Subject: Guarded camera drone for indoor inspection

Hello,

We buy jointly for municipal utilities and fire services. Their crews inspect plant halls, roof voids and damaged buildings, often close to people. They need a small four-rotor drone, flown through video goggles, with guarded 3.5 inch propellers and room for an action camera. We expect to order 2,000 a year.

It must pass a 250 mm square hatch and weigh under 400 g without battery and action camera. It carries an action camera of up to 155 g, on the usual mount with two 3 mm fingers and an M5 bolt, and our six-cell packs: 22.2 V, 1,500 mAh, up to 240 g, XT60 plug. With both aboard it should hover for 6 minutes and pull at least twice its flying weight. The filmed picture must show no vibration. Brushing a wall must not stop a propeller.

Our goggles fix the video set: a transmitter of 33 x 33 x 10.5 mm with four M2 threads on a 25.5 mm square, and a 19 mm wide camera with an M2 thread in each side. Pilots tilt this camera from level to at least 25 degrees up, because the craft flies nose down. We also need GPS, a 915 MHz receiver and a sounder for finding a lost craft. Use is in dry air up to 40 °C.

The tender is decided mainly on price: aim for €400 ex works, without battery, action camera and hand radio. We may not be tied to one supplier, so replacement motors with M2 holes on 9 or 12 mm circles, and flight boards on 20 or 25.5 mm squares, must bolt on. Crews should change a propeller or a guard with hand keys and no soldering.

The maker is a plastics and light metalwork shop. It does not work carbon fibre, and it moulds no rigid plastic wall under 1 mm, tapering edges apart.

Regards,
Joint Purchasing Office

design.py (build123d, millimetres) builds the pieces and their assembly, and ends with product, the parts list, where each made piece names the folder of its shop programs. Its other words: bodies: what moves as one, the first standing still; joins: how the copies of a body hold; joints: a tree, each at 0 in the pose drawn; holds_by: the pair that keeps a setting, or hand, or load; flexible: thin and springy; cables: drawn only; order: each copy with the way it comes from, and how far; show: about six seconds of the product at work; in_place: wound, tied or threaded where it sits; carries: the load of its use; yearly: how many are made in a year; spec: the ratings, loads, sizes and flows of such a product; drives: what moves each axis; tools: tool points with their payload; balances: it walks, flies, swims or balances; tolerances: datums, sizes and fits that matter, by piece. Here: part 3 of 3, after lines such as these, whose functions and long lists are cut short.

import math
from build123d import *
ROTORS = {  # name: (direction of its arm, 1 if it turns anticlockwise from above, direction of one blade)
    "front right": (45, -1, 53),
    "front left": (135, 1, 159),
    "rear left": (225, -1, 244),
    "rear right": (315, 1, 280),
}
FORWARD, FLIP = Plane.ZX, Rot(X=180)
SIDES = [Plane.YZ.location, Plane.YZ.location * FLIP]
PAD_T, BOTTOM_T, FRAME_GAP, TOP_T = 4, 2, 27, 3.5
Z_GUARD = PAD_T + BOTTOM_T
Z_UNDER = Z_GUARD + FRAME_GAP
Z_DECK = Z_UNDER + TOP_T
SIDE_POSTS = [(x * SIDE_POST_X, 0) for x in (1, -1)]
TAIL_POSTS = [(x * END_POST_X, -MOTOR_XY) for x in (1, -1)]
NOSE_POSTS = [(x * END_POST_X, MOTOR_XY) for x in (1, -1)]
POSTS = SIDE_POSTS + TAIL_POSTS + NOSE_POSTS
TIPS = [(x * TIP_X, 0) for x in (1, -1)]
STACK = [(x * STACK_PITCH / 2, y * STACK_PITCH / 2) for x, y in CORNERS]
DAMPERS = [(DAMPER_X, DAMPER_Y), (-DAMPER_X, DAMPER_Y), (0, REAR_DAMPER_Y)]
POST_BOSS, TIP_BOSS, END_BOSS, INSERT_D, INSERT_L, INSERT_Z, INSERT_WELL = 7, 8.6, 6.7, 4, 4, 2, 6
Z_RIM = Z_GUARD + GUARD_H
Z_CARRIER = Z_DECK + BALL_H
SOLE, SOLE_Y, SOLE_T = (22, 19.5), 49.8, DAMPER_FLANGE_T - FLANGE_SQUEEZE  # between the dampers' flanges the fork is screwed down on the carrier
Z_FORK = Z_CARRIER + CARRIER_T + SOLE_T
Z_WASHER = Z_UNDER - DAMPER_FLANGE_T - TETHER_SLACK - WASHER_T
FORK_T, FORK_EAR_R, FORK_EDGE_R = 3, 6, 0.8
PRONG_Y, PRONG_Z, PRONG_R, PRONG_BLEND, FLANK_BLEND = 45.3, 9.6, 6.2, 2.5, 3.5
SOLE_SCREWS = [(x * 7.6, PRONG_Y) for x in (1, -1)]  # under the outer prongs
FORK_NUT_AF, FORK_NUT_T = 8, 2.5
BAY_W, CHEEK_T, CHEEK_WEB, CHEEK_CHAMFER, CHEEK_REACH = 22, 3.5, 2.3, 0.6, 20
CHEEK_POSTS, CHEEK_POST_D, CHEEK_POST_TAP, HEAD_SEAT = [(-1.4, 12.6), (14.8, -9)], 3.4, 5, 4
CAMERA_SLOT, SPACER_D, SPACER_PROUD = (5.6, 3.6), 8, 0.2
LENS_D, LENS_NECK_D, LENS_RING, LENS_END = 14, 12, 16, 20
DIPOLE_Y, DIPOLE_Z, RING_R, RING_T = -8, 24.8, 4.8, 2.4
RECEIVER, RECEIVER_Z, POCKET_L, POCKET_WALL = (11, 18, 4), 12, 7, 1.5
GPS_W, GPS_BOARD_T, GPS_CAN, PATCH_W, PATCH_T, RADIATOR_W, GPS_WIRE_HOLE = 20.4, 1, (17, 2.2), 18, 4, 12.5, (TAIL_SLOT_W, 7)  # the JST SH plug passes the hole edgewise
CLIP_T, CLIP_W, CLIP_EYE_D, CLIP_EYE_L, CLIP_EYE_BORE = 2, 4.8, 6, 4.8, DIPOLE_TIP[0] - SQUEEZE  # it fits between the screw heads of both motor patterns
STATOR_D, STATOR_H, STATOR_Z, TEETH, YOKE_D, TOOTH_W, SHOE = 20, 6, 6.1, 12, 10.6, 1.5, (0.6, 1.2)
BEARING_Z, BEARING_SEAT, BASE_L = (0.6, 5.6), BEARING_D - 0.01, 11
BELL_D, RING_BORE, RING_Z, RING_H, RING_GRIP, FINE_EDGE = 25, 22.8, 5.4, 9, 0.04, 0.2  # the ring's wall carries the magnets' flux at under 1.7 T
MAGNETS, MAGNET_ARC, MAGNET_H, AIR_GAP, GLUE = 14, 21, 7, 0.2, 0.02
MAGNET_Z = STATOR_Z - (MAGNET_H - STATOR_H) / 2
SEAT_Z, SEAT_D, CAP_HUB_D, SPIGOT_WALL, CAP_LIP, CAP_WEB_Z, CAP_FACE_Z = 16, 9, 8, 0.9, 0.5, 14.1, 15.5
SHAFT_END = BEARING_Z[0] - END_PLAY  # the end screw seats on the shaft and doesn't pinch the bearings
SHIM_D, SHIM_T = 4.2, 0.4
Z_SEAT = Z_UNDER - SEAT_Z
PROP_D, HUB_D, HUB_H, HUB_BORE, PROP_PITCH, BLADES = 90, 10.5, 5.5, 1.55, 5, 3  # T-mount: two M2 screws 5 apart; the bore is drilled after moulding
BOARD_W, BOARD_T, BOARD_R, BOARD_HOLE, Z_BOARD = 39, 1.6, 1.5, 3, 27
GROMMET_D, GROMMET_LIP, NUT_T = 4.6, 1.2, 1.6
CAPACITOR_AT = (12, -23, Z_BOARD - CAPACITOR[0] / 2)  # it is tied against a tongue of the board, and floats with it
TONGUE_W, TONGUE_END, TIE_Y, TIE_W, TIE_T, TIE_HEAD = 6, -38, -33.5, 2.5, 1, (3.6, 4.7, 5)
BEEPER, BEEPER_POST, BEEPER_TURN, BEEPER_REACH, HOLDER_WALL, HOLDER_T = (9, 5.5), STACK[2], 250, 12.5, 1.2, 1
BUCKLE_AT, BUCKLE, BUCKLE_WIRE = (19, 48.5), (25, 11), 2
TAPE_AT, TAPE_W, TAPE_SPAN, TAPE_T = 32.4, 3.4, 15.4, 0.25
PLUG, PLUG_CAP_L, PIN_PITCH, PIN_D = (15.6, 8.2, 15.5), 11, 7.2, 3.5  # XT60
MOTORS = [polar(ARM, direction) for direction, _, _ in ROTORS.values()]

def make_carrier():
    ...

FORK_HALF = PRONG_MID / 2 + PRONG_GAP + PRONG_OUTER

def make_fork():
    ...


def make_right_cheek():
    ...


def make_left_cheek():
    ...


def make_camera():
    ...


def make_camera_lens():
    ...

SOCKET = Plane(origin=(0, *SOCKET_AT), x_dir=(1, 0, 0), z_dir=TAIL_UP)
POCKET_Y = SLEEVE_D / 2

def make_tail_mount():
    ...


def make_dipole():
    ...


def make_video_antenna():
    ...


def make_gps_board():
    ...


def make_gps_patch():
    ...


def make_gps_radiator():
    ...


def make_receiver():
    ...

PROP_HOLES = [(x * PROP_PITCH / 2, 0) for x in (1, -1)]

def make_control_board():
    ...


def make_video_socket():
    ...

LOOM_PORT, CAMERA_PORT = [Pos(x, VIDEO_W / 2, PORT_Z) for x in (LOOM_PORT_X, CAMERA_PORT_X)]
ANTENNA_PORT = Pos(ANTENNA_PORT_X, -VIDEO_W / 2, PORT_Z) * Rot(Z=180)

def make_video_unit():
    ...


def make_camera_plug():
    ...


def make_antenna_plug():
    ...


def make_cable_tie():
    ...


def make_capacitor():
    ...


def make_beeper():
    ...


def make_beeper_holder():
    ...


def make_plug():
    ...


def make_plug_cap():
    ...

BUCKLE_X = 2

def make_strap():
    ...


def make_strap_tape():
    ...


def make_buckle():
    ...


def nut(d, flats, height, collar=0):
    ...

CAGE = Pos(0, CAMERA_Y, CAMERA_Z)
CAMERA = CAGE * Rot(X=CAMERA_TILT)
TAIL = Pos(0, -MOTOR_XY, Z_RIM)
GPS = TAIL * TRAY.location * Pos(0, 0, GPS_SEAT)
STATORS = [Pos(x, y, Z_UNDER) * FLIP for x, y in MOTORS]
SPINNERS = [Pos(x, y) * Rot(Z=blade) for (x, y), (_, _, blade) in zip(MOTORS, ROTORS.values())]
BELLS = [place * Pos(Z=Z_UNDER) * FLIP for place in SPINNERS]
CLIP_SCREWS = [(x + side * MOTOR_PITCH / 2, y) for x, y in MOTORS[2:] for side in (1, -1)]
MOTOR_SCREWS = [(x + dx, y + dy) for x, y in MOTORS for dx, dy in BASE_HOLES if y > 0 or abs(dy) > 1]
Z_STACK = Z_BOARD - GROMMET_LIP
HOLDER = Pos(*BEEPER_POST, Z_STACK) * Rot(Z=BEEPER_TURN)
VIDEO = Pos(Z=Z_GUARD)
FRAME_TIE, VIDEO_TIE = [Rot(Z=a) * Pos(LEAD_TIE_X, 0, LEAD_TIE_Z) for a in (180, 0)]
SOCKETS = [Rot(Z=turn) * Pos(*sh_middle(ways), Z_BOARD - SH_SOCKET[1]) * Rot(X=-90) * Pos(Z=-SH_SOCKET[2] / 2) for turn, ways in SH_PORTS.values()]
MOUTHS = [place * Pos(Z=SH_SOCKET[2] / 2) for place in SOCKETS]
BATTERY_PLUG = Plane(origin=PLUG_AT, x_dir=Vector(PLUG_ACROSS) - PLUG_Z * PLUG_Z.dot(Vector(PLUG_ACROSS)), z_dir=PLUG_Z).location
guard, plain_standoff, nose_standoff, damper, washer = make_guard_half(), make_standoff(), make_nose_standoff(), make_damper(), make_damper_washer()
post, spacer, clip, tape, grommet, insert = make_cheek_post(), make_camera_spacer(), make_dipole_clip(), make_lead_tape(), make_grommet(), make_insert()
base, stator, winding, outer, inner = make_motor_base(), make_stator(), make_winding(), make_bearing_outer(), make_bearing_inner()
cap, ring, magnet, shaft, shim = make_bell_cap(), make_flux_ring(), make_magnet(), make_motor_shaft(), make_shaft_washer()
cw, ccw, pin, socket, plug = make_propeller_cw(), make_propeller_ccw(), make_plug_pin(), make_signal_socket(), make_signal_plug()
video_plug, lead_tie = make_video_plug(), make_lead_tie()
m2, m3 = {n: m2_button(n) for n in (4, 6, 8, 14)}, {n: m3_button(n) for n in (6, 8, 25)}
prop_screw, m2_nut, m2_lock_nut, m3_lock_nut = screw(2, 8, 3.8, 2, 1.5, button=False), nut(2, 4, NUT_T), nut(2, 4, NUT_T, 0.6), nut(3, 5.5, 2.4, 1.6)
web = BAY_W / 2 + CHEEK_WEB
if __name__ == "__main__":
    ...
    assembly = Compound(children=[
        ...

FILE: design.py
        *[Pos(x, y, Z_GUARD + INSERT_Z + INSERT_L) * insert for x, y in TIPS],  # Guard insert
        *[Pos(x, y, PAD_T) * FLIP * m3[8] for x, y in TIPS],  # Guard screw
        *[Pos(x, y, Z_RIM) * plain_standoff for x, y in SIDE_POSTS + TAIL_POSTS],  # Standoff
        *[Pos(x, y, Z_RIM) * nose_standoff for x, y in NOSE_POSTS],  # Nose standoff
        *[Pos(x, y, Z_DECK) * m3[8] for x, y in POSTS],  # Top screw
        *[Pos(x, y, PAD_T) * FLIP * m3[8] for x, y in POSTS],  # Bottom screw
        *[place * base for place in STATORS],  # Motor base
        *[place * Pos(Z=STATOR_Z) * stator for place in STATORS],  # Stator
        *[place * Pos(Z=STATOR_Z) * winding for place in STATORS],  # Winding
        *[place * Pos(Z=z) * outer for place in STATORS for z in BEARING_Z],  # Bearing outer
        *[place * Pos(Z=z) * inner for place in STATORS for z in BEARING_Z],  # Bearing inner
        *[place * cap for place in BELLS],  # Bell cap
        *[place * Pos(Z=RING_Z) * ring for place in BELLS],  # Flux ring
        *[place * Pos(Z=MAGNET_Z) * Rot(Z=k * 360 / MAGNETS - MAGNET_ARC / 2) * magnet for place in BELLS for k in range(MAGNETS)],  # Magnet
        *[place * shaft for place in BELLS],  # Motor shaft
        *[place * Pos(Z=SHAFT_END) * shim for place in BELLS],  # Shaft washer
        *[place * Pos(Z=SHAFT_END - SHIM_T) * FLIP * m2[4] for place in BELLS],  # Shaft screw
        *[place * Pos(Z=Z_SEAT) * cw for place in SPINNERS[::2]],  # Propeller CW
        *[place * Pos(Z=Z_SEAT) * ccw for place in SPINNERS[1::2]],  # Propeller CCW
        *[place * Pos(x, y, SEAT_Z + HUB_H) * prop_screw for place in BELLS for x, y in PROP_HOLES],  # Propeller screw
        *[Pos(x, y, Z_DECK) * m2[6] for x, y in MOTOR_SCREWS],  # Motor screw
        *[Pos(x, y, Z_DECK + CLIP_T) * m2[8] for x, y in CLIP_SCREWS],  # Clip screw
        *[Pos(x, y, Z_DECK) * clip for x, y in MOTORS[2:]],  # Dipole clip
        *[Rot(Z=direction) * Pos(TAPE_AT, 0, Z_UNDER) * tape for direction, _, _ in ROTORS.values()],  # Lead tape
        *[Pos(x, y, Z_DECK) * damper for x, y in DAMPERS],  # Damper
        *[Pos(x, y, Z_WASHER) * washer for x, y in DAMPERS],  # Damper washer
        *[Pos(x, y, Z_FORK + FORK_T) * m3[25] for x, y in DAMPERS],  # Damper screw
        *[Pos(x, y, Z_WASHER) * FLIP * m3_lock_nut for x, y in DAMPERS],  # Damper nut
        Pos(Z=Z_CARRIER) * make_carrier(),  # Carrier-1
        Pos(Z=Z_FORK) * make_fork(),  # Fork-1
        *[Pos(x, y, Z_FORK - SOLE_T) * FLIP * insert for x, y in SOLE_SCREWS],  # Fork insert
        *[Pos(x, y, Z_CARRIER) * FLIP * m3[6] for x, y in SOLE_SCREWS],  # Fork screw
        Pos(FORK_HALF - FORK_NUT_T - 0.2, PRONG_Y, Z_FORK + PRONG_Z) * SIDES[0] * nut(5, FORK_NUT_AF, FORK_NUT_T),  # Fork nut-1
        CAGE * make_right_cheek(),  # Right cheek-1
        CAGE * make_left_cheek(),  # Left cheek-1
        *[CAGE * Pos(-BAY_W / 2, y, z) * SIDES[0] * post for y, z in CHEEK_POSTS],  # Cheek post
        *[CAGE * Pos(0, y, z) * side * Pos(Z=web) * m2[6] for side in SIDES for y, z in CHEEK_POSTS],  # Cage screw
        *[CAGE * side * Pos(Z=BAY_W / 2) * spacer for side in SIDES],  # Camera spacer
        *[CAGE * side * Pos(Z=web + SPACER_PROUD) * m2[6] for side in SIDES],  # Camera screw
        CAMERA * make_camera(),  # Camera-1
        CAMERA * FORWARD.location * Pos(Z=LENS_END - 1) * make_camera_lens(),  # Camera lens-1
        TAIL * make_tail_mount(),  # Tail mount-1
        TAIL * SOCKET.location * make_video_antenna(),  # Video antenna-1
        TAIL * Pos(0, DIPOLE_Y, DIPOLE_Z) * SIDES[0] * make_dipole(),  # Dipole-1
        TAIL * Pos(0, POCKET_Y, RECEIVER_Z) * make_receiver(),  # Receiver-1
        GPS * make_gps_board(),  # GPS board-1

        GPS * Pos(Z=GPS_BOARD_T) * make_gps_patch(),  # GPS patch-1
        GPS * Pos(Z=GPS_BOARD_T + PATCH_T) * make_gps_radiator(),  # GPS radiator-1
        Pos(Z=Z_BOARD) * make_control_board(),  # Control board-1
        *[Pos(x, y, Z_DECK) * m2[14] for x, y in STACK],  # Board screw
        *[Pos(x, y, Z_BOARD) * grommet for x, y in STACK],  # Grommet
        *[Pos(x, y, Z_UNDER - NUT_T) * Rot(Z=30) * m2_nut for x, y in STACK],  # Board nut
        *[Pos(x, y, Z_STACK - HOLDER_T * ((x, y) == BEEPER_POST)) * FLIP * m2_lock_nut for x, y in STACK],  # Board lock nut
        SOCKETS[0] * make_video_socket(),  # Video socket-1
        *[place * video_plug for place in (MOUTHS[0], VIDEO * LOOM_PORT)],  # Video plug
        *[place * socket for place in SOCKETS[1:]],  # Signal socket
        *[place * plug for place in MOUTHS[1:]],  # Signal plug
        Pos(*CAPACITOR_AT) * make_capacitor(),  # Capacitor-1
        Pos(CAPACITOR_AT[0], TIE_Y, CAPACITOR_AT[2]) * make_cable_tie(),  # Cable tie-1
        *[place * lead_tie for place in (FRAME_TIE, VIDEO_TIE)],  # Lead tie
        HOLDER * make_beeper_holder(),  # Beeper holder-1
        HOLDER * Pos(X=BEEPER_REACH) * make_beeper(),  # Beeper-1
        VIDEO * make_video_unit(),  # Video unit-1
        VIDEO * CAMERA_PORT * make_camera_plug(),  # Camera plug-1
        VIDEO * ANTENNA_PORT * make_antenna_plug(),  # Antenna plug-1
        *[Pos(x, y, PAD_T) * FLIP * m2[6] for x, y in STACK],  # Video screw
        Location() * make_strap(),  # Strap-1
        Location() * make_strap_tape(),  # Strap tape-1
        Pos(BUCKLE_X, *BUCKLE_AT) * make_buckle(),  # Buckle-1
        BATTERY_PLUG * make_plug(),  # Battery plug-1
        BATTERY_PLUG * make_plug_cap(),  # Plug cap-1
        *[BATTERY_PLUG * Pos(X=side * PIN_PITCH / 2) * pin for side in (1, -1)],  # Plug pin
    ])
